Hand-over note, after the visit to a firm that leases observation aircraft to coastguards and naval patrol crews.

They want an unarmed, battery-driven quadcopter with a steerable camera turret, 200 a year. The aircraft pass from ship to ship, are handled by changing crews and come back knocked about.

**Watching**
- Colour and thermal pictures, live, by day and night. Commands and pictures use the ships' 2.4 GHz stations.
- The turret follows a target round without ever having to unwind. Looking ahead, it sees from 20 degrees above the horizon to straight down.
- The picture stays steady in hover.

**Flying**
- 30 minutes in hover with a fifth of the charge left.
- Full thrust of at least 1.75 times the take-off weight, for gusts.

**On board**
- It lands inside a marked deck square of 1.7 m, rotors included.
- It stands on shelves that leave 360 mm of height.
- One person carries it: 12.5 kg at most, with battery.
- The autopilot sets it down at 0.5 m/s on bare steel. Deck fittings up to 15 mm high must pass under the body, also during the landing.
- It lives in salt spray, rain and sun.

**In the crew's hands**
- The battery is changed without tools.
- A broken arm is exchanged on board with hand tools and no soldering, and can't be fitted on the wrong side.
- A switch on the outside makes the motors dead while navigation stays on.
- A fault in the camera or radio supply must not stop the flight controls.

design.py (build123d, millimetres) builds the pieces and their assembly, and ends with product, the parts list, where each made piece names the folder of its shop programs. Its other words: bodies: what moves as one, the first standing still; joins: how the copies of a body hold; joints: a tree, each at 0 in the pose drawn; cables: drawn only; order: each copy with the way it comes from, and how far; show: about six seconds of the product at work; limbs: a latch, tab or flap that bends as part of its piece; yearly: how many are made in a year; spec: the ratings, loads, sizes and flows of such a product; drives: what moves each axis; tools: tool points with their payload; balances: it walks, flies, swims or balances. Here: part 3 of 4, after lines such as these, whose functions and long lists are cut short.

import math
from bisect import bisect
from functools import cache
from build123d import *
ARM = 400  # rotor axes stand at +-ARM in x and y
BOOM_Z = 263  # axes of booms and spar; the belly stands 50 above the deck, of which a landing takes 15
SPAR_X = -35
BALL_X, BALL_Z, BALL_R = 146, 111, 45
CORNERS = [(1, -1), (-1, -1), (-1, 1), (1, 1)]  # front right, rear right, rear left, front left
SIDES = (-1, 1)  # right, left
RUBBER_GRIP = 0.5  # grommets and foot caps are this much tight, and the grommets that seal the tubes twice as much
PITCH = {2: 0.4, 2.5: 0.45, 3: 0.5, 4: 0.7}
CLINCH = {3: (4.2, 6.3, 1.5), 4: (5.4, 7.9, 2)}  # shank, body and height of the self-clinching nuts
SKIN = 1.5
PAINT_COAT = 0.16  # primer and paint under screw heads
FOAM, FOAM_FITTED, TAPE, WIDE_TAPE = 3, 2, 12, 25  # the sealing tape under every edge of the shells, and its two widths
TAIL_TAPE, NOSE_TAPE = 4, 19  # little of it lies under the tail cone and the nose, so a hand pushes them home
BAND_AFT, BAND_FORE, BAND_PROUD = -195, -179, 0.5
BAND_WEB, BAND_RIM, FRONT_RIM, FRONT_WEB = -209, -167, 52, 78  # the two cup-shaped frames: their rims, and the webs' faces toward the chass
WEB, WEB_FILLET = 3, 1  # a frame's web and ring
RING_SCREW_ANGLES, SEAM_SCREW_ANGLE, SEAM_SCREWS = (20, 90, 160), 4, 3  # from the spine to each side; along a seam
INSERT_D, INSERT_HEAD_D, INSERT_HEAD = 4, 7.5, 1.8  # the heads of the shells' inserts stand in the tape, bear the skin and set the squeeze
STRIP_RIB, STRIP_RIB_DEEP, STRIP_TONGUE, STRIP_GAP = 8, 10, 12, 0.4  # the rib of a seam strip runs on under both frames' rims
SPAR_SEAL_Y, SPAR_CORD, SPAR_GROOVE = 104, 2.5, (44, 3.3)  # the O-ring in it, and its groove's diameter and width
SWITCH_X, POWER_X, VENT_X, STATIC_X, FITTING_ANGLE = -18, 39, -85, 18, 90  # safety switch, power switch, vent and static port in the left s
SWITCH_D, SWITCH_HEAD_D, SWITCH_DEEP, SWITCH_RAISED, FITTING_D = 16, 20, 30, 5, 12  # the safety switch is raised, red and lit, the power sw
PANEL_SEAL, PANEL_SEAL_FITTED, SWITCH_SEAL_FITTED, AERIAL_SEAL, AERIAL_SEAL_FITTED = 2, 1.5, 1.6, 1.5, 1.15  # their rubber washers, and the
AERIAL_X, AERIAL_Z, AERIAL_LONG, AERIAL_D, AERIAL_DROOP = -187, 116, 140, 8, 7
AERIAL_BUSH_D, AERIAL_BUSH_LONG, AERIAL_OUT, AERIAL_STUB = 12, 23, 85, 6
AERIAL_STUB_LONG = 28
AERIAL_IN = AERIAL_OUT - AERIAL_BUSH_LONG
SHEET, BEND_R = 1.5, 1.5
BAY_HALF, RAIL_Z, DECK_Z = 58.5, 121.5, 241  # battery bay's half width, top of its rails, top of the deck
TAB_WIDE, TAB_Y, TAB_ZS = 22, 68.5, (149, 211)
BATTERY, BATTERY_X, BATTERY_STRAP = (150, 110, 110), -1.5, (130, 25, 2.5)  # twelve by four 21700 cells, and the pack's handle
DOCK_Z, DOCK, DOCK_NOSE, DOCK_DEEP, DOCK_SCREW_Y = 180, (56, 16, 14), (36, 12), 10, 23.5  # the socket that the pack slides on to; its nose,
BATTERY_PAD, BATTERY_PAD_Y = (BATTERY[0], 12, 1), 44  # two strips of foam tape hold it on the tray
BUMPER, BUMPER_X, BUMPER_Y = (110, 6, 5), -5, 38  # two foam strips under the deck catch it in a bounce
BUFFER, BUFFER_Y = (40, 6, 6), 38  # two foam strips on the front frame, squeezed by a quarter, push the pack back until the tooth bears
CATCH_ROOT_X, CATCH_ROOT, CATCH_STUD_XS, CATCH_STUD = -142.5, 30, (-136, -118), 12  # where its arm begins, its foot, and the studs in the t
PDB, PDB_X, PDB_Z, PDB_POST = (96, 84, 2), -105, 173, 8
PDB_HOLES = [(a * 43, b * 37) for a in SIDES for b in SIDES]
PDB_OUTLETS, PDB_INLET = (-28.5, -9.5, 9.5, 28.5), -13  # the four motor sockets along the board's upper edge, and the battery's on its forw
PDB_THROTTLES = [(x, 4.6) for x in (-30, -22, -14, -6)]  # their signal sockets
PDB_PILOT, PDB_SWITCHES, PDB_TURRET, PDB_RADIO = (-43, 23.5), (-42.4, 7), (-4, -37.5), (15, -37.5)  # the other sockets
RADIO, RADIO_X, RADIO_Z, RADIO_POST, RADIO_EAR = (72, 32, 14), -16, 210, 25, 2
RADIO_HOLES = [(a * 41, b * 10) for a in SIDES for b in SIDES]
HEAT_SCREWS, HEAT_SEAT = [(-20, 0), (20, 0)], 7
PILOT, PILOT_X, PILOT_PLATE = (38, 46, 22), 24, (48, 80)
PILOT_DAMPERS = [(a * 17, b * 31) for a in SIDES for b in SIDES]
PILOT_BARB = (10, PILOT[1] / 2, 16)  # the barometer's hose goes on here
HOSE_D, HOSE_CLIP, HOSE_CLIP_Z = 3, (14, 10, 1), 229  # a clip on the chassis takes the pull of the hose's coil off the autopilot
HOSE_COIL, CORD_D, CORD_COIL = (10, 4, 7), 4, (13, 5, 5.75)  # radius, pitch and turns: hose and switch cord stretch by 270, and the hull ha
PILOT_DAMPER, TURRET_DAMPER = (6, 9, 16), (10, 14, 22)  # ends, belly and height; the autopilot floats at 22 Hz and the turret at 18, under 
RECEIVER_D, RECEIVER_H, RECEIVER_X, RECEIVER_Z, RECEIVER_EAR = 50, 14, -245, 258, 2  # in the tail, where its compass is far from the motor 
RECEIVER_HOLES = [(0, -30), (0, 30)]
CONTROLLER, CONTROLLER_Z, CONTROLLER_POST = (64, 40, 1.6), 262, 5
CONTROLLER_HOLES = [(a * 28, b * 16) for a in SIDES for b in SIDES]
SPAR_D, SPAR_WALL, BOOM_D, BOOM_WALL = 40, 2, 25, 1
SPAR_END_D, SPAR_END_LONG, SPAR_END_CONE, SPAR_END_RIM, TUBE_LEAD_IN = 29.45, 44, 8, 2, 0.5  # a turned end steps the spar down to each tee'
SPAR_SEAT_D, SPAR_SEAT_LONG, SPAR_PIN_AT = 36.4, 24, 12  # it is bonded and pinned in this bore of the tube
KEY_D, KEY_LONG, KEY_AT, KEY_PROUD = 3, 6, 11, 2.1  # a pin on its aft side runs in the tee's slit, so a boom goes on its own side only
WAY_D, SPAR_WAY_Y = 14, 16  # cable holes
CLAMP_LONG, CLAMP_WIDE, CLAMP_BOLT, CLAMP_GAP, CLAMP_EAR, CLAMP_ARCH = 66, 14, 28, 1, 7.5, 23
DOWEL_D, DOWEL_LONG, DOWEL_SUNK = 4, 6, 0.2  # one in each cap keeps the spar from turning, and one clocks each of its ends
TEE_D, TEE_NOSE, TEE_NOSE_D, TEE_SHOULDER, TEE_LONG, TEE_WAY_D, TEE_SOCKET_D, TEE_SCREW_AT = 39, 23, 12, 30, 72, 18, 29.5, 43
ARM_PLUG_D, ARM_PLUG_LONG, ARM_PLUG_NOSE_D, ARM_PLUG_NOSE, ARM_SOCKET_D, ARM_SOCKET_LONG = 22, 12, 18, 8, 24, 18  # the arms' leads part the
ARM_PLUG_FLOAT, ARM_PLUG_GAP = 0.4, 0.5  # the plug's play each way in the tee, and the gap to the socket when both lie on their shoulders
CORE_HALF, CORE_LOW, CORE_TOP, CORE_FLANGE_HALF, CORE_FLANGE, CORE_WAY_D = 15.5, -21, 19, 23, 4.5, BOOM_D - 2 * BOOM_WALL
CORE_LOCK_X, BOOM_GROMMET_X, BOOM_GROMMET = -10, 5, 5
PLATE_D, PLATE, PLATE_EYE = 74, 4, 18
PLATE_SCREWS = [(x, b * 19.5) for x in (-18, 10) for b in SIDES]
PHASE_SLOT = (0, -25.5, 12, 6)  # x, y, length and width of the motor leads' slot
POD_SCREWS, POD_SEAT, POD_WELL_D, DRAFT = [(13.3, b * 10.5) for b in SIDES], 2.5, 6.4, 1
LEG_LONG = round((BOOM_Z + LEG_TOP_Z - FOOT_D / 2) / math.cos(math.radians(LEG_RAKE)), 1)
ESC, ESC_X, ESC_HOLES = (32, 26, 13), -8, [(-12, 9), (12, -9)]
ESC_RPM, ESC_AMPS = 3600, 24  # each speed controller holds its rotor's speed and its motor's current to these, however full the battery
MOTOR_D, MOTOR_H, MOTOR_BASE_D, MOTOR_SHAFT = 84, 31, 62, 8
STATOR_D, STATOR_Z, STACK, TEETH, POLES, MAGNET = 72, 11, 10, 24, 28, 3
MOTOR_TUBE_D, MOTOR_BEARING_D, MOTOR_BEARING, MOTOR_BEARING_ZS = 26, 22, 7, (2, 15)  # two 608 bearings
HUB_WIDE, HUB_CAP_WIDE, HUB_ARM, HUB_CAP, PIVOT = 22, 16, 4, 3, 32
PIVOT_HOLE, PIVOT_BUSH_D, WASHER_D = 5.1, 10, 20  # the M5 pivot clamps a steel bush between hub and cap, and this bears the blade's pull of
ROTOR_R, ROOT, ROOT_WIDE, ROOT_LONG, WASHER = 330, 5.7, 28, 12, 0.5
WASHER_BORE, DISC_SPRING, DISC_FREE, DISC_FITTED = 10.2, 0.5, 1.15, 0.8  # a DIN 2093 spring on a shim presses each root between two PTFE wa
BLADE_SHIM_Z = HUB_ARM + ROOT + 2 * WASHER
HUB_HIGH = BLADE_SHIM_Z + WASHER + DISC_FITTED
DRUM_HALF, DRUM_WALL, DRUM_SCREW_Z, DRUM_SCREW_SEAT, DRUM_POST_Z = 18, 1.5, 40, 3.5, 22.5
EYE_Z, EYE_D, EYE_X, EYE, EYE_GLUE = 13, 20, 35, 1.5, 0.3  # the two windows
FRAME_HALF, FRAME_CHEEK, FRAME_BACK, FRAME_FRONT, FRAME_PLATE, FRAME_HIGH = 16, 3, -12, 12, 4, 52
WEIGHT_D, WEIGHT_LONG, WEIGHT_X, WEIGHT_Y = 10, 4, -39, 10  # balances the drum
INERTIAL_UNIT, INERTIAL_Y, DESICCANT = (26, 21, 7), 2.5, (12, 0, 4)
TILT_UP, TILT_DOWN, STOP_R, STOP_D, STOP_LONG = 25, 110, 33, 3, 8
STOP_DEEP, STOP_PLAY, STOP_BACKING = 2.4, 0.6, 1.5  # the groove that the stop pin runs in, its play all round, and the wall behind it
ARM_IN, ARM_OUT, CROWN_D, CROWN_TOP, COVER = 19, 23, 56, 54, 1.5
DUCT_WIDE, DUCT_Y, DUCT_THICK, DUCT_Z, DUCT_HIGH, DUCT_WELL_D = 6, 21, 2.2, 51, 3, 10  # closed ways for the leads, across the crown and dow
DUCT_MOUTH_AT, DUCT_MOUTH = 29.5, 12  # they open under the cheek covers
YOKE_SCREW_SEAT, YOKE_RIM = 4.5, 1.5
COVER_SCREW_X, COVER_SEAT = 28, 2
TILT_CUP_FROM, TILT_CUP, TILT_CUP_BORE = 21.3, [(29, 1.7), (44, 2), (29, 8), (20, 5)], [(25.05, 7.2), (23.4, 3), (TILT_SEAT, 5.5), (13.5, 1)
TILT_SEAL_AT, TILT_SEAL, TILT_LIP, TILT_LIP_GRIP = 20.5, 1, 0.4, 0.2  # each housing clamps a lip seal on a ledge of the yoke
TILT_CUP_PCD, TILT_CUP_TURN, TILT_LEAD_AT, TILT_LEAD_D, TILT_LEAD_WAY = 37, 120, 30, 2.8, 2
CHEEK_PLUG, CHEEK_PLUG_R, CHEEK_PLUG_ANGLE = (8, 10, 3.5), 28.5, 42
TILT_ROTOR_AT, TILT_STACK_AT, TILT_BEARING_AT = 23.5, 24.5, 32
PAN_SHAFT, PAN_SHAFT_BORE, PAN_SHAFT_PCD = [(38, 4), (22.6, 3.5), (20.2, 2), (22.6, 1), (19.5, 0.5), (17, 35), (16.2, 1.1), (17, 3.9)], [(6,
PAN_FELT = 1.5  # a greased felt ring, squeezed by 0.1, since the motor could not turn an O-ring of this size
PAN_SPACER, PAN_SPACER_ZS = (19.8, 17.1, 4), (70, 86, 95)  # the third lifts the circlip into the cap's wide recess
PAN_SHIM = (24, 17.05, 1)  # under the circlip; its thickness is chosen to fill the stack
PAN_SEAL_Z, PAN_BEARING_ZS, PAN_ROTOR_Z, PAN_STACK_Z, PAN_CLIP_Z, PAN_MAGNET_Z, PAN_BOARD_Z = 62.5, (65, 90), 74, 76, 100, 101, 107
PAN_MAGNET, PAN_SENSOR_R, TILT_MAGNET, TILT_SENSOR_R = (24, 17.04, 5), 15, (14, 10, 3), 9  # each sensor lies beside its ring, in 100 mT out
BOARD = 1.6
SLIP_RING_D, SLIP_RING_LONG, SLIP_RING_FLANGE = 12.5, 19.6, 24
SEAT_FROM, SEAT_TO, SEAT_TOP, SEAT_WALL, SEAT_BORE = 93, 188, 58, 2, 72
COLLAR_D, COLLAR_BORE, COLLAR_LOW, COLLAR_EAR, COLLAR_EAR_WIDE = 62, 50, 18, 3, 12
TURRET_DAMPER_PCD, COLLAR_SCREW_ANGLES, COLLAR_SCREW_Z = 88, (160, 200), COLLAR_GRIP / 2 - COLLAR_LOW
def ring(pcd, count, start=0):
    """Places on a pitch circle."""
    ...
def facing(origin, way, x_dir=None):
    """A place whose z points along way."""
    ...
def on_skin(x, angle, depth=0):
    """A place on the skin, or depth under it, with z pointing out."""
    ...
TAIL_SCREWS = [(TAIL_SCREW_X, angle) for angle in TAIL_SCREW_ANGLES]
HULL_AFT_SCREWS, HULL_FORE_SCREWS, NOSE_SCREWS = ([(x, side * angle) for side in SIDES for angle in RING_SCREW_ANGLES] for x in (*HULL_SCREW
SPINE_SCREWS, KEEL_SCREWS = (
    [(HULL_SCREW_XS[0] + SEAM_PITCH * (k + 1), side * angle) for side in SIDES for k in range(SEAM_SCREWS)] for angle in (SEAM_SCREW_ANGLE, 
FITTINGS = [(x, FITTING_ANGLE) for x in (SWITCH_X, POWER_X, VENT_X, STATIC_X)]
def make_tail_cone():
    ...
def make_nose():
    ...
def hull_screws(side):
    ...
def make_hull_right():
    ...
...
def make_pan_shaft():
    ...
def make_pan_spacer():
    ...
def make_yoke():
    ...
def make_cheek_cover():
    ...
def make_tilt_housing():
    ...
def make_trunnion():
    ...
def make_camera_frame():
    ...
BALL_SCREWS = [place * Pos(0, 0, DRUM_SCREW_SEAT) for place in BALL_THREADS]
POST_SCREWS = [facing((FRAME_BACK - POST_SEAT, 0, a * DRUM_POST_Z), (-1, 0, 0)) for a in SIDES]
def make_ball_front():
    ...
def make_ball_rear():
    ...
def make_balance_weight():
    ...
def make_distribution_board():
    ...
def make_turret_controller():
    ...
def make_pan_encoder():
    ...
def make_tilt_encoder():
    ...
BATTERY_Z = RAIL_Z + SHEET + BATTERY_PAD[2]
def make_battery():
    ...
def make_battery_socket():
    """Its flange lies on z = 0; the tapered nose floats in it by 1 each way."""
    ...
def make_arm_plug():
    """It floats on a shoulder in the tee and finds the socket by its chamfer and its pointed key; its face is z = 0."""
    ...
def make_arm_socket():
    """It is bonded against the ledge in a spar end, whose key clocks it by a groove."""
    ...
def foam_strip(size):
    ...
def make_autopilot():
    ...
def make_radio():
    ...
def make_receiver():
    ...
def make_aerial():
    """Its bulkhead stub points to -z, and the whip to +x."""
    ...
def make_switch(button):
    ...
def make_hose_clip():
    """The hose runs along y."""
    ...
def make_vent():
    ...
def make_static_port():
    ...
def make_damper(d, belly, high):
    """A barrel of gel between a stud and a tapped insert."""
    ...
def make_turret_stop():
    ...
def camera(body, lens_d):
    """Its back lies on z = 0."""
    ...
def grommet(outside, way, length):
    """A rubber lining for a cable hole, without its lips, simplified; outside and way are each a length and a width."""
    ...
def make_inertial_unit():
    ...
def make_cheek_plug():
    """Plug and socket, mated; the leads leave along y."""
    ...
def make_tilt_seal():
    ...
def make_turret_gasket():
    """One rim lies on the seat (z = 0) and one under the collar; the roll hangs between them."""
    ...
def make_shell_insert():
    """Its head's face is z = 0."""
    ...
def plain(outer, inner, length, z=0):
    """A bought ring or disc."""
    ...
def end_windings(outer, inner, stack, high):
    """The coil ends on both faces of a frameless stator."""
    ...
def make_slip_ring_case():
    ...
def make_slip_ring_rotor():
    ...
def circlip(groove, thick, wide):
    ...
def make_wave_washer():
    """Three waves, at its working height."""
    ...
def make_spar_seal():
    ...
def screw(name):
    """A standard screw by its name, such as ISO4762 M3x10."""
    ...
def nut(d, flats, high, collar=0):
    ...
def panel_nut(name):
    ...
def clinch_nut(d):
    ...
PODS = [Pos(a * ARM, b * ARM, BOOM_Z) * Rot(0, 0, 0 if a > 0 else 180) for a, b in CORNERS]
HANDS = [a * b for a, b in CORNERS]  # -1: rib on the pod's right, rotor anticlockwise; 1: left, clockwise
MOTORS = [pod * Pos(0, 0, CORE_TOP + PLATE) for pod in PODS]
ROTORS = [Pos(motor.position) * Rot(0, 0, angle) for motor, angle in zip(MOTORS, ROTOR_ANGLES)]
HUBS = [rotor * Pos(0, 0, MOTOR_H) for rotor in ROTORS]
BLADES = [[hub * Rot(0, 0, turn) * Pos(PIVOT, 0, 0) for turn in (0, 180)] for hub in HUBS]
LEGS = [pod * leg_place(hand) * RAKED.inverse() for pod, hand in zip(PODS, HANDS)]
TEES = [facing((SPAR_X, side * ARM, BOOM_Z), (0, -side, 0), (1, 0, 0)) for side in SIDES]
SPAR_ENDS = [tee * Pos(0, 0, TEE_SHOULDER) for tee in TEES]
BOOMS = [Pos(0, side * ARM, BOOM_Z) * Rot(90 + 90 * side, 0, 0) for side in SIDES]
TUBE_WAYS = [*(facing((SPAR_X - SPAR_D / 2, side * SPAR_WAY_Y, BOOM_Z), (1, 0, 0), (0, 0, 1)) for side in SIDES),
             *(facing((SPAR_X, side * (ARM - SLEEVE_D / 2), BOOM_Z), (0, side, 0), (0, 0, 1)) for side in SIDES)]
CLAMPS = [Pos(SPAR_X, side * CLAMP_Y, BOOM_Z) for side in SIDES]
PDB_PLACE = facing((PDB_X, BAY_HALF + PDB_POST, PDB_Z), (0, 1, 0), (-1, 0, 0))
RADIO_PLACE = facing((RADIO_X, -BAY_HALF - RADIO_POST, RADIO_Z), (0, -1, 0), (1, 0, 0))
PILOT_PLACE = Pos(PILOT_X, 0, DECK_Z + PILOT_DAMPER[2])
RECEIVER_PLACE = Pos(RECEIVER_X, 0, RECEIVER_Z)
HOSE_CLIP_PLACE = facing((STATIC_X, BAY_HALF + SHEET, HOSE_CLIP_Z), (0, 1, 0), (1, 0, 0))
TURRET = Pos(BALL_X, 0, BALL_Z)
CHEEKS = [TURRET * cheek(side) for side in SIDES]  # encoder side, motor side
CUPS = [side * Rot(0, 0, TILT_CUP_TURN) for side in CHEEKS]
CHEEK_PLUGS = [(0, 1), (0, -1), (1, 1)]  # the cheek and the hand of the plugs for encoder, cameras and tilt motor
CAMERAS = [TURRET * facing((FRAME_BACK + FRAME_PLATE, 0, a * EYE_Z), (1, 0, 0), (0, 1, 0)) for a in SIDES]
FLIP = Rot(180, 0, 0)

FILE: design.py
TABS = [facing((x, side * TAB_Y, z), (way, 0, 0)) for side in SIDES for x, way in ((BAND_WEB, -1), (FRONT_WEB, 1)) for z in TAB_ZS]
TRAY_PLACE = Pos(0, 0, RAIL_Z)


def cheek_plug_place(hand):
    return Rot(0, 0, hand * CHEEK_PLUG_ANGLE) * Pos(CHEEK_PLUG_R, 0, ARM_OUT)


# Screws that stay in carry a nylon locking patch, and go into aluminium with jointing compound against the salt. Those of the shells and of
# the heat plate have an O-ring under the head. Patches and O-rings are not drawn or named
SCREWS = {  # name: standard, places
    "Frame screw": ("ISO7380 M4x8", [tab * Pos(0, 0, WEB) for tab in TABS]),
    "Deck screw": ("ISO7380 M4x5", [Pos(x, y, DECK_Z) for x, y in DECK_SCREWS]),  # they end flush with their nuts, clear of the battery
    "Spar bolt": ("ISO4762 M4x35", [Pos(x, y, BOOM_Z + CLAMP_GAP / 2 + CLAMP_EAR) for x, y in SPAR_BOLTS]),
    "Bracket screw": ("ISO7380 M3x8", BRACKET_SCREWS),
    "Socket screw": ("ISO7380 M3x8", [DOCK_PLACE * Pos(*p, -WEB) * FLIP for p in DOCK_SCREWS]),
    "Tail screw": ("CAPTIVE M3x6", [on_skin(*s, -PAINT_COAT) for s in TAIL_SCREWS]),
    "Hull screw": ("ISO7380 M3x6", [on_skin(*s, -PAINT_COAT) for side in SIDES for s in hull_screws(side)]),
    "Nose screw": ("ISO7380 M3x6", [on_skin(*s, -PAINT_COAT) for s in NOSE_SCREWS]),
    "Board screw": ("ISO7380 M3x6", [PDB_PLACE * Pos(*p, PDB[2]) for p in PDB_HOLES]),
    "Controller screw": ("ISO7380 M3x6", [CONTROLLER_PLACE * Pos(*p, CONTROLLER[2]) for p in CONTROLLER_HOLES]),
    "Radio screw": ("ISO7380 M3x6", [RADIO_PLACE * Pos(*p, RADIO_EAR) for p in RADIO_HOLES]),
    "Heat plate screw": ("ISO4762 M3x12", [RADIO_PLACE * Pos(*p, RADIO[2] + HEAT_SEAT) for p in HEAT_SCREWS]),
    "Receiver screw": ("ISO7380 M3x6", [RECEIVER_PLACE * Pos(*p, RECEIVER_EAR) for p in RECEIVER_HOLES]),
    "Pilot screw": ("ISO7380 M3x5", [PILOT_PLACE * Pos(*p, SHEET) for p in PILOT_DAMPERS]),
    "Tee screw": ("ISO7380 M4x6", [tee * TEE_SCREW for tee in TEES]),
    "Plug screw": ("ISO7380 M3x10", [tee * PLUG_SCREW for tee in TEES]),
    "Pinch screw": ("ISO4762 M3x16", [tee * place for tee in TEES for place in PINCH_SCREWS]),
    "Boom screw": ("ISO7380 M4x12", [tee * Pos(0, 0, -TEE_NOSE) * FLIP for tee in TEES]),
    "Core screw": ("ISO4026 M4x10", [pod * Pos(CORE_LOCK_X, 0, CORE_LOW + 0.2) * FLIP for pod in PODS]),
    "Motor screw": ("ISO10642 M4x10", [pod * Pos(*p, CORE_TOP) * FLIP for pod in PODS for p in MOTOR_SCREWS]),
    "Plate screw": ("ISO4762 M3x8", [pod * Pos(*p, CORE_TOP - CORE_FLANGE) * FLIP for pod in PODS for p in PLATE_SCREWS]),
    "Speed controller screw": ("ISO4762 M2.5x8", [pod * Pos(*p, CORE_LOW - 3) * FLIP for pod in PODS for p in ESC_SCREWS]),
    "Pod screw": ("ISO4762 M3x10", [pod * Pos(*p, CORE_LOW - POD_SEAT) * FLIP for pod in PODS for p in POD_SCREWS]),
    "Leg screw": ("ISO4762 M3x12", [pod * leg_screw_place(hand) for pod, hand in zip(PODS, HANDS)]),
    "Hub screw": ("ISO4762 M3x20", [hub * Pos(*p, HUB_HIGH + HUB_CAP) for hub in HUBS for p in PROP_SCREWS]),
    "Pivot screw": ("ISO7380 M5x22", [blade * FLIP for pair in BLADES for blade in pair]),
    "Damper screw": ("ISO7380 M3x6", [TURRET * Pos(*p, COLLAR_Z + COLLAR_EAR) for p in TURRET_DAMPERS]),
    "Collar screw": ("ISO4762 M3x12", [TURRET * radial(angle, COLLAR_D / 2, COLLAR_Z + COLLAR_SCREW_Z) for angle in COLLAR_SCREW_ANGLES]),
    "Pan cap screw": ("ISO4762 M2x20", [TURRET * Pos(*p, PAN_BOARD_Z + BOARD) for p in PAN_CAP_SCREWS]),
    "Yoke screw": ("ISO4762 M2.5x8", [TURRET * Pos(*p, CROWN_TOP - YOKE_SCREW_SEAT) * FLIP for p in PAN_SHAFT_SCREWS]),
    "Tilt housing screw": ("TAPPING 2x6", [side * Pos(*p, ARM_OUT + TILT_CUP[1][1]) for side in CHEEKS for p in TILT_CUP_SCREWS]),
    "Cover screw": ("TAPPING 2x6", [side * Pos(0, a * COVER_SCREW_X, ARM_OUT + COVER_SEAT) for side in CHEEKS for a in SIDES]),
    "Trunnion screw": ("ISO4762 M2x5", [side * Pos(*p, DRUM_HALF) for side in CHEEKS for p in TRUNNION_SCREWS]),
    "Camera screw": ("ISO4762 M2x8", [TURRET * facing((FRAME_BACK, y, z), (-1, 0, 0)) for y, z in CAMERA_SCREWS]),
    "Post screw": ("ISO4762 M2.5x8", [TURRET * place for place in POST_SCREWS]),
    "Ball screw": ("ISO4762 M2x10", [TURRET * place for place in BALL_SCREWS]),
}
INSERT_PLAY = 0.15  # between the middle of an insert's flat head and the curved shell
SHELL_INSERTS = {"Band insert": TAIL_SCREWS + HULL_AFT_SCREWS, "Front insert": NOSE_SCREWS + HULL_FORE_SCREWS, "Strip insert": SPINE_SCREWS + KEEL_SCREWS}
INSERTS = {  # name: thread, length, places
    **{name: (3, INSERT_HEAD + WEB, [on_skin(*s, SKIN + INSERT_PLAY) for s in places]) for name, places in SHELL_INSERTS.items()},
    "Controller insert": (3, 4, [CONTROLLER_PLACE * Pos(p) for p in CONTROLLER_HOLES]),
    "Seat insert": (3, 4, [TURRET * Pos(*p, SEAT_TOP) for p in TURRET_DAMPERS]),
}


def screws(name):
    standard, places = SCREWS[name]
    return [place * screw(standard) for place in places]


def inserts(name):
    d, length, places = INSERTS[name]
    insert = make_shell_insert() if name in SHELL_INSERTS else plain(d + 1, d, length, -length)
    return [place * insert for place in places]


def at(places, piece):
    return [place * piece for place in places]


if __name__ == "__main__":
    trunnion_side, motor_side = CHEEKS
    assembly = Compound(children=[
        make_chassis_right(),  # Chassis right-1
        make_chassis_left(),  # Chassis left-1
        Pos(0, 0, SIDE_TOP) * make_deck(),  # Deck-1
        make_band_frame(),  # Band frame-1
        make_front_frame(),  # Front frame-1
        make_hull_right(),  # Hull right-1
        make_hull_left(),  # Hull left-1
        make_tail_cone(),  # Tail cone-1
        make_nose(),  # Nose-1
        make_spine_strip(),  # Spine strip-1
        make_keel_strip(),  # Keel strip-1
        make_band(),  # Band-1
        sealing_tape(BAND_AFT - 1 - TAIL_TAPE, BAND_AFT - 1, TAIL_SCREWS),  # Tail gasket-1
        sealing_tape(BAND_RIM - TAPE, BAND_RIM, HULL_AFT_SCREWS),  # Hull gasket-1
        sealing_tape(FRONT_RIM, FRONT_RIM + NOSE_TAPE, HULL_FORE_SCREWS + NOSE_SCREWS),  # Nose gasket-1
        sealing_tape(BAND_RIM, FRONT_RIM, SPINE_SCREWS, seam=True),  # Spine gasket-1
        sealing_tape(BAND_RIM, FRONT_RIM, KEEL_SCREWS, seam=True),  # Keel gasket-1
        *at([facing((SPAR_X, side * SPAR_SEAL_Y, BOOM_Z), (0, side, 0)) for side in SIDES], make_spar_seal()),  # Spar seal
        make_root_fairing_right(),  # Root fairing right-1
        make_root_fairing_left(),  # Root fairing left-1
        *at([tab * Pos(0, 0, -SHEET) * FLIP for tab in TABS], clinch_nut(4)),  # Tab nut
        *at([Pos(x, y, SIDE_TOP - SHEET) * FLIP for x, y in sorted(SPAR_BOLTS + DECK_SCREWS, key=lambda p: p[1])], clinch_nut(4)),  # Flange nut
        *at([Pos(x, y, SIDE_TOP) * FLIP for x, y in DECK_NUTS], clinch_nut(3)),  # Deck nut

        *at([RADIO_PLACE * Pos(*p, -RADIO_POST) for p in RADIO_HOLES], plain(CLINCH[3][0], 3, RADIO_POST)),  # Radio post
        *at([PDB_PLACE * Pos(*p, -PDB_POST) for p in PDB_HOLES], plain(CLINCH[3][0], 3, PDB_POST)),  # Board post
        make_receiver_bracket(),  # Receiver bracket-1
        *at([place * Pos(0, 0, -WEB - SHEET) * FLIP for place in BRACKET_SCREWS] + [RECEIVER_PLACE * Pos(*p, -SHEET) * FLIP for p in RECEIVER_HOLES], clinch_nut(3)),  # Bracket nut
        TRAY_PLACE * make_tray_catch(),  # Tray catch-1
        *at([TRAY_PLACE * Pos(p) for p in CATCH_STUDS], plain(3, 0, CATCH_STUD)),  # Catch stud
        *at([TRAY_PLACE * Pos(*p, CATCH_TOP) for p in CATCH_STUDS], nut(3, 5.5, 2.4, 1.6)),  # Catch nut
        TRAY_PLACE * make_battery_tray(),  # Battery tray-1
        *at([Pos(BATTERY_X, side * BATTERY_PAD_Y, RAIL_Z + SHEET) for side in SIDES], foam_strip(BATTERY_PAD)),  # Battery pad
        *at([Pos(BUMPER_X, side * BUMPER_Y, SIDE_TOP - BUMPER[2]) for side in SIDES], foam_strip(BUMPER)),  # Deck bumper
        *at([facing((FRONT_WEB, side * BUFFER_Y, DOCK_Z), (-1, 0, 0), (0, 0, 1)) for side in SIDES], foam_strip(BUFFER)),  # Battery buffer
        Pos(BATTERY_X, 0, BATTERY_Z) * make_battery(),  # Battery-1
        DOCK_PLACE * make_battery_socket(),  # Battery socket-1
        PDB_PLACE * make_distribution_board(),  # Distribution board-1
        CONTROLLER_PLACE * make_turret_controller(),  # Turret controller-1
        RADIO_PLACE * make_radio(),  # Radio-1
        RADIO_PLACE * Pos(0, 0, RADIO[2]) * make_heat_plate(),  # Heat plate-1
        RECEIVER_PLACE * make_receiver(),  # Satellite receiver-1
        *at([Pos(x, y, DECK_Z) for x, y in DECK_NUTS], make_damper(*PILOT_DAMPER)),  # Pilot damper
        PILOT_PLACE * make_pilot_plate(),  # Pilot plate-1
        PILOT_PLACE * Pos(0, 0, SHEET) * make_autopilot(),  # Autopilot-1
        AERIAL_PLACE * FLIP * make_aerial_bush(),  # Aerial bush-1
        AERIAL_PLACE * plain(AERIAL_BUSH_D, AERIAL_STUB, AERIAL_SEAL),  # Aerial seal-1
        AERIAL_PLACE * Pos(0, 0, AERIAL_SEAL_FITTED) * Rot(0, 0, AERIAL_DROOP) * make_aerial(),  # Aerial-1
        facing((AERIAL_X, -AERIAL_IN, AERIAL_Z), (0, 1, 0)) * panel_nut("Aerial"),  # Aerial nut-1
        on_skin(*FITTINGS[0], -SWITCH_SEAL_FITTED) * make_switch(SWITCH_RAISED),  # Safety switch-1
        on_skin(*FITTINGS[1], -SWITCH_SEAL_FITTED) * make_switch(1.8),  # Power switch-1
        on_skin(*FITTINGS[2], -PANEL_SEAL_FITTED) * make_vent(),  # Vent-1
        on_skin(*FITTINGS[3], -PANEL_SEAL_FITTED) * make_static_port(),  # Static port-1
        *at([on_skin(*fitting, PANEL_SEAL - SWITCH_SEAL_FITTED) for fitting in FITTINGS[:2]], plain(SWITCH_HEAD_D, SWITCH_D, PANEL_SEAL)),  # Switch seal
        *at([on_skin(*fitting, PANEL_SEAL - PANEL_SEAL_FITTED) for fitting in FITTINGS[2:]], plain(FITTING_D + 3, FITTING_D, PANEL_SEAL)),  # Panel seal
        HOSE_CLIP_PLACE * make_hose_clip(),  # Hose clip-1
        *at([on_skin(*fitting, SKIN + 0.4) * FLIP for fitting in FITTINGS[:2]], panel_nut("Switch")),  # Switch nut
        *at([on_skin(*fitting, SKIN + 0.25) * FLIP for fitting in FITTINGS[2:]], panel_nut("Vent")),  # Vent nut
        *at(CLAMPS, make_spar_saddle()),  # Spar saddle
        *at(CLAMPS, make_spar_cap()),  # Spar cap
        *at([clamp * Pos(0, 0, CLAMP_ARCH - DOWEL_SUNK - DOWEL_LONG) for clamp in CLAMPS], plain(DOWEL_D, 0, DOWEL_LONG)),  # Spar dowel
        Pos(SPAR_X, 0, BOOM_Z) * make_spar(),  # Spar-1
        *at(SPAR_ENDS, make_spar_end()),  # Spar end
        *at([end * facing((DOWEL_SUNK - SPAR_D / 2, 0, SPAR_END_OUT + SPAR_PIN_AT), (1, 0, 0)) for end in SPAR_ENDS], plain(DOWEL_D, 0, DOWEL_LONG)),  # Spar pin
        *at([end * facing((-SPAR_END_D / 2 - KEY_PROUD, 0, KEY_AT), (1, 0, 0)) for end in SPAR_ENDS], plain(KEY_D, 0, KEY_LONG)),  # Spar key
        *at(TUBE_WAYS, grommet((WAY_D + 2 * RUBBER_GRIP,) * 2, (10.6, 5.2), 4)),  # Tube grommet
        *at(TEES, make_tee()),  # Tee
        *at(SPAR_ENDS, make_arm_plug()),  # Arm plug
        *at([end * Pos(0, 0, ARM_PLUG_GAP) for end in SPAR_ENDS], make_arm_socket()),  # Arm socket
        *at([boom * Pos(SPAR_X, 0, 0) * Rot(0, 90, 0) for boom in BOOMS], make_boom_sleeve()),  # Boom sleeve
        *at(BOOMS, make_boom()),  # Boom
        *at([pod * facing((BOOM_GROMMET_X, 0, 0), (1, 0, 0)) for pod in PODS], plain(CORE_WAY_D + 2 * RUBBER_GRIP, 5, BOOM_GROMMET)),  # Boom grommet
        *at(PODS, make_pod_core()),  # Pod core
        *at([pod * Pos(0, 0, CORE_TOP) for pod in PODS], make_motor_plate()),  # Motor plate
        *at([pod * Pos(*PHASE_SLOT[:2], CORE_TOP) for pod in PODS], grommet([size + RUBBER_GRIP for size in PHASE_SLOT[2:]], (8, 2.6), PLATE)),  # Motor grommet
        *at([pod * Pos(ESC_X, 0, CORE_LOW) for pod in PODS], make_speed_controller()),  # Speed controller
        *at(PODS[0::2], make_pod_right()),  # Pod right
        *at(PODS[1::2], make_pod_left()),  # Pod left
        *at(LEGS, make_leg()),  # Leg
        *at([leg * Pos(0, 0, -LEG_LONG) for leg in LEGS], make_foot()),  # Foot
        *at(MOTORS, make_motor_base()),  # Motor base
        *at(MOTORS, make_motor_stator()),  # Motor stator
        *at(MOTORS, make_motor_windings()),  # Motor windings
        *at([motor * Pos(0, 0, z) for motor in MOTORS for z in MOTOR_BEARING_ZS], plain(MOTOR_BEARING_D, MOTOR_SHAFT + 0.04, MOTOR_BEARING)),  # Motor bearing
        *at(ROTORS, make_motor_bell()),  # Motor bell
        *at(ROTORS, make_motor_magnets()),  # Motor magnets
        *at([rotor * Pos(0, 0, MOTOR_BEARING_ZS[0] - 0.85) for rotor in ROTORS], circlip(7.6, 0.8, 1.5)),  # Motor circlip
        *at(HUBS, make_hub()),  # Hub
        *at([hub * Pos(0, 0, HUB_HIGH) for hub in HUBS], make_hub_cap()),  # Hub cap
        *at([blade * Pos(0, 0, HUB_ARM + WASHER + ROOT / 2) for pair in BLADES[0::2] for blade in pair], make_blade_ccw()),  # Blade CCW
        *at([blade * Pos(0, 0, HUB_ARM + WASHER + ROOT / 2) for pair in BLADES[1::2] for blade in pair], make_blade_cw()),  # Blade CW
        *at([blade * Pos(0, 0, z) for pair in BLADES for z in (HUB_ARM, BLADE_SHIM_Z - WASHER) for blade in pair], plain(WASHER_D, WASHER_BORE, WASHER)),  # Blade washer
        *at([blade * Pos(0, 0, BLADE_SHIM_Z) for pair in BLADES for blade in pair], plain(WASHER_D, WASHER_BORE, WASHER)),  # Blade shim
        *at([blade * Pos(0, 0, BLADE_SHIM_Z + WASHER) for pair in BLADES for blade in pair], make_blade_spring()),  # Blade spring
        *at([blade * Pos(0, 0, HUB_ARM) for pair in BLADES for blade in pair], plain(PIVOT_BUSH_D, PIVOT_HOLE, HUB_HIGH - HUB_ARM)),  # Pivot bush
        *at([blade * Pos(0, 0, HUB_HIGH + HUB_CAP) for pair in BLADES for blade in pair], nut(5, 8, 4.7, 1.5)),  # Pivot nut
        make_turret_seat(),  # Turret seat-1
        *at([TURRET * Pos(*p, SEAT_TOP) for p in TURRET_DAMPERS], make_damper(*TURRET_DAMPER)),  # Turret damper
        *at([TURRET * Pos(*p, BUMP_POST_TOP) * FLIP for p in BUMP_STOPS], make_turret_stop()),  # Turret stop
        TURRET * Pos(0, 0, SEAT_TOP) * make_turret_gasket(),  # Turret gasket-1
        TURRET * Pos(0, 0, COLLAR_Z) * make_turret_collar(),  # Turret collar-1
        TURRET * make_pan_housing(),  # Pan housing-1
        TURRET * make_pan_cap(),  # Pan cap-1
        TURRET * make_pan_shaft(),  # Pan shaft-1
        *at([TURRET * Pos(0, 0, z) for z in PAN_SPACER_ZS], make_pan_spacer()),  # Pan spacer
        *at([TURRET * Pos(0, 0, z) for z in PAN_BEARING_ZS], plain(26, 20.3, 5)),  # Pan bearing outer ring
        *at([TURRET * Pos(0, 0, z) for z in PAN_BEARING_ZS], plain(19.9, 17, 5)),  # Pan bearing inner ring
        TURRET * Pos(0, 0, PAN_SEAL_Z) * plain(PAN_SHAFT[2][0] + 2 * PAN_FELT, *PAN_SHAFT[2], -PAN_SHAFT[2][1] / 2),  # Pan seal-1
        TURRET * Pos(0, 0, PAN_STACK_Z) * magnet_ring(40, 25.5, 8, 12),  # Pan stator-1
        TURRET * Pos(0, 0, PAN_STACK_Z) * end_windings(37, 28, 8, 3.6),  # Pan windings-1
        TURRET * Pos(0, 0, PAN_ROTOR_Z) * magnet_ring(17.04, 24.7, 12, 14),  # Pan rotor-1
        TURRET * Pos(0, 0, PAN_SPACER_ZS[2]) * make_wave_washer(),  # Pan wave washer-1
        TURRET * Pos(0, 0, PAN_CLIP_Z - PAN_SHIM[2]) * plain(*PAN_SHIM),  # Pan shim-1
        TURRET * Pos(0, 0, PAN_CLIP_Z) * circlip(16.2, 1, 2.3),  # Pan circlip-1
        TURRET * Pos(0, 0, PAN_MAGNET_Z) * plain(*PAN_MAGNET),  # Pan magnet-1
        TURRET * Pos(0, 0, PAN_BOARD_Z + BOARD) * FLIP * make_pan_encoder(),  # Pan encoder-1
        TURRET * Pos(0, 0, PAN_BOARD_Z + BOARD) * make_slip_ring_case(),  # Slip ring case-1
        TURRET * Pos(0, 0, PAN_BOARD_Z + BOARD - SLIP_RING_LONG) * make_slip_ring_rotor(),  # Slip ring rotor-1
        TURRET * make_yoke(),  # Yoke-1
        *at(CHEEKS, make_cheek_cover()),  # Cheek cover
        *at(CUPS, make_tilt_housing()),  # Tilt housing
        *at([cup * radial(0, TILT_CUP_BORE[1][0] / 2, TILT_LEAD_AT) for cup in CUPS], plain(TILT_LEAD_D + RUBBER_GRIP / 2, TILT_LEAD_WAY, 3)),  # Tilt grommet
        *at([side * Pos(0, 0, TILT_SEAL_AT) for side in CHEEKS], make_tilt_seal()),  # Tilt seal
        *at([CHEEKS[k] * cheek_plug_place(hand) for k, hand in CHEEK_PLUGS], make_cheek_plug()),  # Cheek plug
        *at(CHEEKS, make_trunnion()),  # Trunnion
        *at([side * Pos(0, 0, TILT_BEARING_AT) for side in CHEEKS], plain(16, 11, 5)),  # Tilt bearing outer ring
        *at([side * Pos(0, 0, TILT_BEARING_AT) for side in CHEEKS], plain(10.6, 8, 5)),  # Tilt bearing inner ring
        motor_side * Pos(0, 0, TILT_STACK_AT) * magnet_ring(25, 15, 4, 12),  # Tilt stator-1
        motor_side * Pos(0, 0, TILT_STACK_AT) * end_windings(22.4, 16.6, 4, 2.4),  # Tilt windings-1
        motor_side * Pos(0, 0, TILT_ROTOR_AT) * magnet_ring(10, 14.4, 6, 14),  # Tilt rotor-1
        trunnion_side * Pos(-STOP_R, 0, DRUM_HALF - STOP_DEEP + STOP_PLAY) * plain(STOP_D, 0, STOP_LONG),  # Tilt stop pin-1
        trunnion_side * Pos(0, 0, TILT_ROTOR_AT) * plain(*TILT_MAGNET),  # Tilt magnet-1
        CUPS[0] * Pos(0, 0, TILT_CUP_FROM + TILT_CUP_BORE[0][1]) * FLIP * make_tilt_encoder(),  # Tilt encoder-1
        TURRET * make_camera_frame(),  # Camera frame-1
        TURRET * make_ball_front(),  # Ball front-1
        TURRET * make_ball_rear(),  # Ball rear-1
        CAMERAS[0] * camera(20, 17.5),  # Thermal camera-1
        CAMERAS[1] * camera(24, 16),  # Colour camera-1
        TURRET * facing((EYE_X, 0, -EYE_Z), (1, 0, 0)) * plain(EYE_D, 0, EYE),  # Germanium window-1
        TURRET * facing((EYE_X, 0, EYE_Z), (1, 0, 0)) * plain(EYE_D, 0, EYE),  # Glass window-1
        TURRET * facing((FRAME_BACK, INERTIAL_Y, 0), (-1, 0, 0), (0, 1, 0)) * make_inertial_unit(),  # Inertial unit-1
        TURRET * facing((FRAME_BACK - INERTIAL_UNIT[2], 0, 0), (-1, 0, 0)) * plain(*DESICCANT),  # Desiccant-1
        TURRET * facing((WEIGHT_X, WEIGHT_Y, 0), (1, 0, 0)) * make_balance_weight(),  # Balance weight-1
        *inserts("Band insert"),  # Band insert
        *inserts("Front insert"),  # Front insert
        *inserts("Strip insert"),  # Strip insert
        *inserts("Controller insert"),  # Controller insert
        *inserts("Seat insert"),  # Seat insert
        *screws("Frame screw"),  # Frame screw
        *screws("Deck screw"),  # Deck screw
        *screws("Spar bolt"),  # Spar bolt
        *screws("Bracket screw"),  # Bracket screw
        *screws("Socket screw"),  # Socket screw
        *screws("Tail screw"),  # Tail screw
        *screws("Hull screw"),  # Hull screw
        *screws("Nose screw"),  # Nose screw
        *screws("Board screw"),  # Board screw
        *screws("Controller screw"),  # Controller screw
        *screws("Radio screw"),  # Radio screw
        *screws("Heat plate screw"),  # Heat plate screw
        *screws("Receiver screw"),  # Receiver screw
        *screws("Pilot screw"),  # Pilot screw
        *screws("Tee screw"),  # Tee screw
        *screws("Plug screw"),  # Plug screw
        *screws("Pinch screw"),  # Pinch screw
        *screws("Boom screw"),  # Boom screw
        *screws("Core screw"),  # Core screw
        *screws("Motor screw"),  # Motor screw
        *screws("Plate screw"),  # Plate screw
        *screws("Speed controller screw"),  # Speed controller screw
        *screws("Pod screw"),  # Pod screw
        *screws("Leg screw"),  # Leg screw
        *screws("Hub screw"),  # Hub screw
        *screws("Pivot screw"),  # Pivot screw
        *screws("Damper screw"),  # Damper screw
        *screws("Collar screw"),  # Collar screw
        *screws("Pan cap screw"),  # Pan cap screw
        *screws("Yoke screw"),  # Yoke screw
        *screws("Tilt housing screw"),  # Tilt housing screw
        *screws("Cover screw"),  # Cover screw
        *screws("Trunnion screw"),  # Trunnion screw
        *screws("Camera screw"),  # Camera screw
        *screws("Post screw"),  # Post screw
        *screws("Ball screw"),  # Ball screw
    ])


# ================================================================ the product
def made(folder, material, finish):
    return {"folder": folder, "material": material, "finish": finish}


def bought(name, material, finish, grams, **more):
    return {"bought": name, "material": material, "finish": finish, "grams": grams, **more}


def thread(d, start, end, male=False, pitch=None):
    return {"male": male, "d": d, "pitch": pitch or PITCH[d], "from": list(start), "to": list(end)}


def copies(name, count, k=0):
    """The k-th set of count copies."""
    return [f"{name}-{k * count + n + 1}" for n in range(count)]


def joined(kind, ones, others):
    """Joins copy by copy; a single other takes them all."""
    ones = [ones] if isinstance(ones, str) else ones
    return [[one, other, kind] for one, other in zip(ones, [others] * len(ones) if isinstance(others, str) else others)]


def way_of(place):
    return [round(v, 4) for v in Plane(place).z_dir]


def put(names, way=None, travel=40):
    return {"put": [names] if isinstance(names, str) else names, **({"from": list(way), "travel": travel} if way else {})}


def fit(name, first=0, count=None):
    """Steps that drive screws or inserts home along their axes, those of one direction together."""
    places, ways = (SCREWS.get(name) or INSERTS[name])[-1], {}
    for k in range(first, first + (count or len(places))):
        ways.setdefault(tuple(way_of(places[k])), []).append(f"{name}-{k + 1}")
    length = float(SCREWS[name][0].split("x")[1]) if name in SCREWS else INSERTS[name][1]
    return [put(names, way, length + 4) for way, names in ways.items()]


def wound(name):
    return {"put": [name], "in_place": "wound"}


def group(name, *steps):
    return {"group": name, "steps": list(steps)}


def lead(d, finish, corners, place=Location(), body="airframe", ends_on=None):
    """A cable in straight runs, bent round its corners on 3.1 diameters. ends_on: the body that carries its last run and bend."""
    points = [(place * Pos(p)).position for p in corners]
    ways = [(b - a).normalized() for a, b in zip(points, points[1:])]
    through = [(points[0], ways[0])]
    for corner, before, after in zip(points[1:], ways, ways[1:]):
        reach = 3.1 * d * math.tan(math.radians(before.get_angle(after)) / 2)
        through += [(corner - before * reach, before)] * ((corner - before * reach - through[-1][0]).length > 0.5) + [(corner + after * reach, after)]
    through += [(points[-1], ways[-1])] * ((points[-1] - through[-1][0]).length > 0.2)
    carriers = [ends_on if ends_on and k >= len(through) - 3 else body for k in range(len(through))]
    return {"d": d, "finish": finish, "through": [[on, [round(v, 2) for v in p], [round(v, 4) for v in way]] for on, (p, way) in zip(carriers, through)]}


PDB_FACE, PDB_FORE = BAY_HALF + PDB_POST + PDB[2] + 2.5, PDB_X + PDB[0] / 2
ESC_END, RADIO_MID = ESC_X + ESC[0] / 2, -BAY_HALF - RADIO_POST - 8
RADIO_AFT, RADIO_FORE = RADIO_X - RADIO[0] / 2, RADIO_X + RADIO[0] / 2
SOCKET_Y, SOCKET_Z, CONTROLLER_FACE = PILOT[1] / 2 - 2, DECK_Z + PILOT_DAMPER[2] + SHEET + 8, FRONT_WEB + WEB + CONTROLLER_POST + CONTROLLER[2] + 1


DOCK_MID, ARM_PAIR = FRONT_WEB + WEB + 9, 2.7


def on_board(socket, aside=0):
    """Where a lead leaves a socket of the distribution board."""
    return PDB_X - socket[0], PDB_FACE, PDB_Z + socket[1] + aside


def battery_lead(finish, way):
    """From the battery's socket to the board, close beside its fellow."""
    y, near, inlet = PDB_FACE + 1.5, 2.8 * way, PDB_Z + PDB_INLET
    return lead(5.5, finish, [(DOCK_MID, DOCK[0] / 2, DOCK_Z + near), (DOCK_MID, y, DOCK_Z + near), (60, y, DOCK_Z + near), (30, y, inlet + near),
                              (PDB_FORE + 40, y, inlet + near), (PDB_FORE + 20, y, inlet + 5.5 * way), (PDB_FORE - 2, y, inlet + 5.5 * way)])


def coiled(d, finish, before, coil, place, after):
    """A lead with a coil between two runs. The coil starts on the place's x axis, turns toward its y and climbs along its z, or against it if the pitch is negative."""
    (r, pitch, turns), cable = coil, lead(d, finish, before)
    for k in range(1, round(8 * turns)):
        point = place * Rot(0, 0, 45 * k) * facing((r, 0, pitch * k / 8), (0, 2 * math.pi * r, pitch))
        cable["through"].append(["airframe", [round(v, 2) for v in point.position], way_of(point)])
    cable["through"] += lead(d, finish, after)["through"]
    return cable


def terminals(fitting):
    return on_skin(*fitting, SWITCH_DEEP - SWITCH_SEAL_FITTED - 2).position


def switch_cord():
    """From its locking plug on the board to the safety switch's terminals."""
    (r, pitch, turns), (x, _, z), end = CORD_COIL, on_board(PDB_SWITCHES), terminals(FITTINGS[0])
    y, last = PDB_FACE + 5.5 + r, x + pitch * turns
    return coiled(CORD_D, "red rubber", [(x, PDB_FACE, z), (x, y, z)], CORD_COIL, facing((x, y, z + r), (1, 0, 0), (0, 0, -1)),
                  [(last, y - r, z + r), (last, y - r, end.Z), (end.X - 3, end.Y - 4, end.Z)])


def switch_link():
    """From there on to the power switch, under the hose's coil."""
    start, end = (terminals(fitting) for fitting in FITTINGS[:2])
    return lead(3, "red rubber", [(start.X + 3, start.Y, start.Z - 2.5), (STATIC_X - 20, start.Y, start.Z - 6), (STATIC_X + 8, start.Y - 2, start.Z - 6), (end.X - 3, end.Y, end.Z - 2.5)])


def static_hose():
    """From the static port through its coil and the clip to the barometer."""
    (r, pitch, turns), port, barb = HOSE_COIL, on_skin(*FITTINGS[3], 15 - PANEL_SEAL_FITTED).position, (PILOT_PLACE * Pos(PILOT_BARB) * Pos(0, 5, SHEET)).position
    x, y, top, clip = port.X, port.Y - 7, port.Z + pitch * turns, (HOSE_CLIP_PLACE * Pos(0, 0, HOSE_CLIP[2] + HOSE_D / 2)).position
    return coiled(HOSE_D, "#d8dcd8 rubber", [tuple(port), (x, y, port.Z)], (r, -pitch, turns), facing((x - r, y, port.Z), (0, 0, -1), (1, 0, 0)),
                  [(x, y, top), (clip.X, clip.Y, top), (clip.X, clip.Y, DECK_Z), (barb.X, clip.Y - 2, barb.Z), tuple(barb)])


def spar_lead(k):
    """From the distribution board through the spar to the socket in its end."""
    (ahead, side), x = CORNERS[k], PDB_X - PDB_OUTLETS[k]
    z = BOOM_Z + ARM_PAIR * ahead
    return lead(5, "black rubber", [(x, PDB_FACE, PDB_Z + PDB[1] / 2 - 6), (x, PDB_FACE, z), (x, side * SPAR_WAY_Y, z), (SPAR_X + 5, side * SPAR_WAY_Y, z),
                                    (SPAR_X, side * (SPAR_TIP - SOCKET_LEDGE), z)])


def boom_lead(k):
    """From the plug in the tee through the boom and its grommet to a speed controller."""
    (ahead, side), turn, low = CORNERS[k], BOOM_GROMMET_X + 20.5, CORE_LOW - 10.2
    z = BOOM_Z + ARM_PAIR * ahead
    in_pod = [tuple((PODS[k] * Pos(p)).position) for p in ((-100, 0, 0), (turn, 0, 0), (turn, 0, low), (ESC_END, 0, low))]
    return lead(5, "black rubber", [(SPAR_X, side * (SPAR_TIP + ARM_PLUG_LONG), z), (SPAR_X, side * (ARM + 5), z), *in_pod])


def throttle_lead(k):
    """From its socket over the fuses to the plug of an arm's lead, which carries it on."""
    (x, y), outlet = PDB_THROTTLES[k], PDB_OUTLETS[k]
    return lead(1.2, "white rubber", [(x, y, PDB[2] + 3), (x, y, 20), (outlet, PDB[1] / 2 - 5, 20), (outlet, PDB[1] / 2 - 5, PDB[2] + 4)], PDB_PLACE)


def phase_leads(pod):
    x, y = PHASE_SLOT[:2]
    return [lead(2.4, finish, [(x + 2.6 * n, y, CORE_TOP + PLATE + STATOR_Z - 2.5), (x + 2.6 * n, y, -26), (x + 2.6 * n, -ESC[1] / 2, -26)], pod)
            for n, finish in ((-1, "red rubber"), (0, "yellow rubber"), (1, "black rubber"))]


def at_plug(hand, beyond):
    """A point of a cheek in line with a plug, that far from its middle toward the end that the slip ring's lead does not enter."""
    return tuple((cheek_plug_place(hand) * Pos(0, hand * beyond, 2)).position)


def yoke_leads(d, finish, k, hand, onward, **more):
    """From the slip ring's rotor down the pan shaft and a duct of the yoke to a plug under a cheek cover, and on from there."""
    side, half, face = SIDES[k], CHEEK_PLUG[1] / 2, ARM_OUT + 2
    x, y = (CHEEKS[k] * Pos(0, hand * (1 - k))).position.X - BALL_X, side * DUCT_Y
    in_cheek = [(DUCT_MOUTH_AT + 4.5, hand * (1 - k), DUCT_Y), (CHEEK_PLUG_R, hand * 1.5, face), at_plug(hand, -half - 3), at_plug(hand, -half)]
    down = [(x, 0, PAN_BOARD_Z + BOARD - SLIP_RING_LONG - 6), (x, 0, DUCT_Z), (x, y, DUCT_Z), *(tuple((cheek(side) * Pos(p)).position) for p in in_cheek)]
    return lead(d, finish, down, TURRET, "yoke"), lead(d, finish, [at_plug(hand, half), at_plug(hand, half + 5.5), *onward], CHEEKS[k], "yoke", **more)


def into_housing(r):
    return [(*ring(2 * at, 1, TILT_CUP_TURN)[0], TILT_LEAD_AT) for at in (23, r)]


def arm_steps(k):
    hand = "right" if HANDS[k] < 0 else "left"
    n, blades = k + 1, copies("Blade CCW" if HANDS[k] < 0 else "Blade CW", 2, k // 2)
    motor = [f"Motor {part}-{n}" for part in ("base", "stator", "windings", "bell", "magnets", "circlip")] + copies("Motor bearing", 2, k)
    washers = copies("Blade washer", 4, k)
    return [put(f"Boom grommet-{n}", (CORNERS[k][0], 0, 0), 20), put(f"Pod core-{n}", (CORNERS[k][0], 0, 0), 60), *fit("Core screw", k, 1),
            group(f"motor {n}", put(motor), put(f"Motor plate-{n}", BELOW), put(f"Motor grommet-{n}", BELOW), *fit("Motor screw", 4 * k, 4)), put(f"@motor {n}", ABOVE), *fit("Plate screw", 4 * k, 4),
            put(f"Speed controller-{n}", BELOW), *fit("Speed controller screw", 2 * k, 2),
            put(f"Pod {hand}-{k // 2 + 1}", BELOW, 100), *fit("Pod screw", 2 * k, 2),
            group(f"leg {n}", put(f"Leg-{n}"), put(f"Foot-{n}", way_of(LEGS[k] * FLIP), 20)), put(f"@leg {n}", BELOW), *fit("Leg screw", k, 1),
            group(f"rotor {n}", put(f"Hub-{n}"), *fit("Pivot screw", 2 * k, 2), put(copies("Pivot bush", 2, k), ABOVE), put(washers[:2], ABOVE), put(blades, ABOVE), put(washers[2:], ABOVE),
                  put(copies("Blade shim", 2, k), ABOVE), put(copies("Blade spring", 2, k), ABOVE), put(f"Hub cap-{n}", ABOVE), put(copies("Pivot nut", 2, k), ABOVE))]

def chassis_steps(k, name, posts):
    tabs = copies("Tab nut", 4, k)
    return group(name, put(f"Chassis {name}-1"), put(tabs[:2], FORE, 8), put(tabs[2:], AFT, 8), put(copies("Flange nut", 5, k), BELOW, 8), put(copies(posts, 4), (0, -SIDES[k], 0)))


def strip_steps(k, name, outward):
    strip = group(f"{name.lower()} strip", put(f"{name} strip-1"), *fit("Strip insert", 2 * SEAM_SCREWS * k, 2 * SEAM_SCREWS), put(f"{name} gasket-1", outward))
    return [strip, {"put": [f"@{name.lower()} strip"], "path": [[STRIP_TONGUE + 2, 0, 0], [40 * v for v in outward]]}]


def rotor_copies(k):
    blades = copies("Blade CCW" if HANDS[k] < 0 else "Blade CW", 2, k // 2)
    return [f"{name}-{k + 1}" for name in ("Motor bell", "Motor magnets", "Motor circlip", "Hub", "Hub cap")] + blades + [
        copy for name, count in (("Blade washer", 4), ("Blade shim", 2), ("Blade spring", 2), ("Pivot bush", 2), ("Pivot screw", 2), ("Pivot nut", 2), ("Hub screw", 4)) for copy in copies(name, count, k)]


ABOVE, BELOW, FORE, AFT, LEFT, RIGHT = (0, 0, 1), (0, 0, -1), (1, 0, 0), (-1, 0, 0), (0, 1, 0), (0, -1, 0)
ALLOY, SHEET_ALLOY, EXTRUDED_ALLOY, CAST_ALLOY = "aluminium 6061-T6", "aluminium 5052-H32", "aluminium 6063-T6", "aluminium A356"
OLIVE, DARK_OLIVE, BLACK, BLACK_NYLON = "#7d6340 paint", "#2e2a23 paint", "black anodised", "#1c1b1a plastic"
MOTOR = "brushless outrunner motor 7210, 115 KV, 50 V 25 A, shaft 8"
PAN_MOTOR = "frameless torque motor 40 x 8, bore 17, 0.1 N m, gimbal winding 16 ohm, 12 V 1 A"  # the ohms are between two leads; the turret controller sets the voltage, and the winding limits the current
TILT_MOTOR = "frameless torque motor 25 x 4, bore 10, 0.03 N m, gimbal winding 27 ohm, 12 V 0.6 A"
SLIP_RING = "capsule slip ring 12.5 mm, 10 ways of 2 A and a screened pair for 100 Mbit Ethernet"
ARM_PLUG = "sealed blind-mate connector, 4 ways of 25 A and 4 for signals"
SWITCH = "panel push button 16 mm, latching, {}, sealed, two changeover gold contacts, 3 A"
GASKETS = {"Tail": ("Band frame", TAIL_TAPE, 1), "Hull": ("Band frame", TAPE, 2), "Nose": ("Front frame", NOSE_TAPE, 4), "Spine": ("Spine strip", WIDE_TAPE, 2), "Keel": ("Keel strip", WIDE_TAPE, 2)}  # what it sticks to, width, grams
ROTOR_NAMES = ["rotor front right", "rotor rear right", "rotor rear left", "rotor front left"]

product = {
    "name": "Maritime camera quadcopter",
    "yearly": 200,
    "balances": True,
    "pieces": {
        "Hull right": made("hull_right", "ASA", OLIVE), "Hull left": made("hull_left", "ASA", OLIVE),
        "Tail cone": made("tail_cone", "ASA", OLIVE), "Nose": made("nose", "ASA", DARK_OLIVE),
        "Band frame": made("band_frame", "ASA", BLACK_NYLON), "Front frame": made("front_frame", "ASA", BLACK_NYLON),
        "Band": made("band", "rubber EPDM", "black rubber"), "Aerial bush": made("aerial_bush", ALLOY, BLACK),
        "Spine strip": made("spine_strip", "PA12", BLACK_NYLON), "Keel strip": made("keel_strip", "PA12", BLACK_NYLON),
        "Root fairing right": made("root_fairing_right", "PA12", "#857a6c plastic"), "Root fairing left": made("root_fairing_left", "PA12", "#857a6c plastic"),
        "Chassis right": made("chassis_right", SHEET_ALLOY, "aluminium"), "Chassis left": made("chassis_left", SHEET_ALLOY, "aluminium"),
        "Deck": made("deck", SHEET_ALLOY, "aluminium"), "Battery tray": made("battery_tray", SHEET_ALLOY, "aluminium"),
        "Tray catch": made("tray_catch", "PA12", BLACK_NYLON), "Receiver bracket": made("receiver_bracket", SHEET_ALLOY, "aluminium"),
        "Pilot plate": made("pilot_plate", SHEET_ALLOY, "aluminium"), "Heat plate": made("heat_plate", ALLOY, BLACK),
        "Spar saddle": made("spar_saddle", ALLOY, BLACK), "Spar cap": made("spar_cap", ALLOY, BLACK),
        "Spar": made("spar", ALLOY, BLACK), "Spar end": made("spar_end", ALLOY, BLACK), "Boom": made("boom", EXTRUDED_ALLOY, BLACK),
        "Tee": made("tee", ALLOY, BLACK), "Boom sleeve": made("boom_sleeve", ALLOY, BLACK),
        "Pod core": made("pod_core", EXTRUDED_ALLOY, BLACK), "Motor plate": made("motor_plate", ALLOY, "aluminium"),
        "Pod right": made("pod_right", "PA6-GF30", BLACK_NYLON), "Pod left": made("pod_left", "PA6-GF30", BLACK_NYLON),
        "Leg": made("leg", ALLOY, BLACK), "Hub": made("hub", ALLOY, BLACK), "Hub cap": made("hub_cap", ALLOY, BLACK),
        "Blade CCW": made("blade_ccw", "PA6-GF30", BLACK_NYLON), "Blade CW": made("blade_cw", "PA6-GF30", BLACK_NYLON),
        "Turret seat": made("turret_seat", "PA12", BLACK_NYLON), "Turret collar": made("turret_collar", ALLOY, BLACK),
        "Pan housing": made("pan_housing", ALLOY, BLACK), "Pan cap": made("pan_cap", ALLOY, BLACK),
        "Pan shaft": made("pan_shaft", ALLOY, "aluminium"), "Pan spacer": made("pan_spacer", ALLOY, "aluminium"),
        "Yoke": made("yoke", "PA12", OLIVE), "Cheek cover": made("cheek_cover", "PA12", OLIVE),
        "Tilt housing": made("tilt_housing", ALLOY, BLACK), "Trunnion": made("trunnion", ALLOY, "aluminium"),
        "Camera frame": made("camera_frame", ALLOY, BLACK), "Balance weight": made("balance_weight", "brass C360", "brass"),
        "Ball front": made("ball_front", CAST_ALLOY, OLIVE), "Ball rear": made("ball_rear", CAST_ALLOY, OLIVE),
        "Distribution board": made("distribution_board", "FR4", "green"), "Turret controller": made("turret_controller", "FR4", "green"),
        "Pan encoder": made("pan_encoder", "FR4", "green"), "Tilt encoder": made("tilt_encoder", "FR4", "green"),

        "Motor base": bought(MOTOR, "aluminium 7075", BLACK, 42, threads=[thread(4, (*p, 0), (*p, 7)) for p in MOTOR_SCREWS]),
        "Motor stator": bought(MOTOR, "laminated silicon steel", "steel", 76),
        "Motor windings": bought(MOTOR, "copper, lacquered", "copper", 55),
        "Motor bearing": bought(MOTOR, "stainless steel, sealed 608", "steel", 12),
        "Motor bell": bought(MOTOR, "aluminium and steel", BLACK, 85, threads=[thread(3, (*p, MOTOR_H), (*p, MOTOR_H - 7.5)) for p in PROP_SCREWS]),
        "Motor magnets": bought(MOTOR, "neodymium", "nickel", 42),
        "Motor circlip": bought(MOTOR, "stainless spring steel", "steel", 0.2),
        "Speed controller": bought(f"three-phase speed controller 60 V 40 A, with speed governor set to {ESC_RPM} rpm and current limit set to {ESC_AMPS} A, opto-isolated input, potted, IP67",
                                   "board potted in an aluminium case", "#23406e plastic", 32),
        "Battery": bought("lithium-ion battery pack 12S4P 43 V 18 Ah 180 A, with protection board, thermistor, CAN fuel gauge, blind-mate contacts and strap handle",
                          "21700 cells in a plastic case", "#2f5f9e plastic", 3550),
        "Battery socket": bought("floating blind-mate battery connector, 2 ways of 100 A and 4 for signals, with a leading anti-spark contact of 5.6 ohm",
                                 "gilded copper in a plastic case", "black plastic", 24, threads=[thread(3, (*p, 0), (*p, 6)) for p in DOCK_SCREWS]),
        "Arm plug": bought(f"{ARM_PLUG}, pin half", "gilded copper in a plastic case", "black plastic", 10),
        "Arm socket": bought(f"{ARM_PLUG}, socket half", "gilded copper in a plastic case", "black plastic", 12),
        "Cheek plug": bought("in-line plug and socket, keyed, 1 mm pitch, 6 ways of 1 A", "gilded copper in a plastic case", "white plastic", 0.3),
        "Autopilot": bought("cased flight controller 5 V 3 W, with gyros, accelerometers and a barometer on a hose barb", "board in a plastic case", "#d9731e plastic", 48),
        "Satellite receiver": bought("satellite receiver with compass 5 V 0.5 W", "board in a plastic case", "white plastic", 36),
        "Radio": bought("command and video radio 2.4 GHz with serial and single-pair Ethernet ports, 12 V 6 W", "board in an aluminium case", "aluminium", 62,
                        threads=[thread(3, (*p, RADIO[2]), (*p, RADIO[2] - 6.5)) for p in HEAT_SCREWS]),
        "Aerial": bought("right-angle whip aerial 2.4 GHz with M6 bulkhead stub", "brass and plastic", "black plastic", 22,
                         threads=[thread(AERIAL_STUB, (0, 0, -10), (0, 0, -AERIAL_STUB_LONG), True, 0.75)]),
        **{f"{name} switch": bought(SWITCH.format(kind), material, finish, grams, threads=[thread(SWITCH_D, (0, 0, 0), (0, 0, -12), True, 1)])
           for name, kind, material, finish, grams in (("Safety", "raised, lit 12 V", "aluminium", "red anodised", 9), ("Power", "flush", "stainless steel 304", "stainless steel", 13))},
        "Switch seal": bought(f"sealing washer {SWITCH_HEAD_D} x {SWITCH_D} x {PANEL_SEAL}", "rubber EPDM", "black rubber", 0.25), "Hose clip": bought("self-adhesive nylon clip for a 3 mm hose, 14 x 10", "PA6", "black plastic", 0.25),
        "Vent": bought("membrane vent M12 x 1.5", "PA6", "black plastic", 2, threads=[thread(FITTING_D, (0, 0, 0), (0, 0, -10), True, 1.5)]),
        "Static port": bought("static port M12 x 1.5 with water-repellent filter and hose barb", "PA6", "black plastic", 1.6, threads=[thread(FITTING_D, (0, 0, 0), (0, 0, -10), True, 1.5)]),
        "Foot": bought("rubber ferrule for 7 mm rod, with a steel disc moulded in", "rubber EPDM", "black rubber", 1),
        "Battery pad": bought("double-sided acrylic foam tape 12 x 1", "foam", "grey rubber", 1), "Deck bumper": bought("self-adhesive foam strip 6 x 5", "foam", "black rubber", 0.5),
        "Battery buffer": bought("self-adhesive foam strip 6 x 6", "foam", "black rubber", 0.2), "Catch stud": {"bought": f"STUD M3x{CATCH_STUD}"}, "Catch nut": {"bought": "ISO10511 M3"},
        **{f"{name} gasket": bought(f"self-adhesive closed-cell EPDM sealing tape {wide} x {FOAM}, off the roll", "foam", "black rubber", grams) for name, (_, wide, grams) in GASKETS.items()},
        "Turret gasket": bought("rolling diaphragm 72 x 62, wall 0.4", "rubber EPDM", "black rubber", 2.2), "Pan seal": bought(f"greased felt strip 2 x {PAN_FELT}", "felt", "grey felt", 0.1),
        "Tilt seal": bought("greased lip seal washer 12 x 29 x 1, lip 0.4", "rubber NBR", "black rubber", 0.6), "Desiccant": bought("desiccant tablet 12 x 4", "molecular sieve", "white plastic", 0.6),
        "Panel seal": bought(f"sealing washer 15 x 12 x {PANEL_SEAL}", "rubber EPDM", "black rubber", 0.15), "Aerial seal": bought("sealing washer 12 x 6 x 1.5", "rubber EPDM", "black rubber", 0.1),
        "Tube grommet": bought("sealing grommet 14 for two 5 mm cables", "rubber EPDM", "black rubber", 0.5), "Boom grommet": bought("sealing grommet 23 for a 5 mm cable", "rubber EPDM", "black rubber", 2.4),
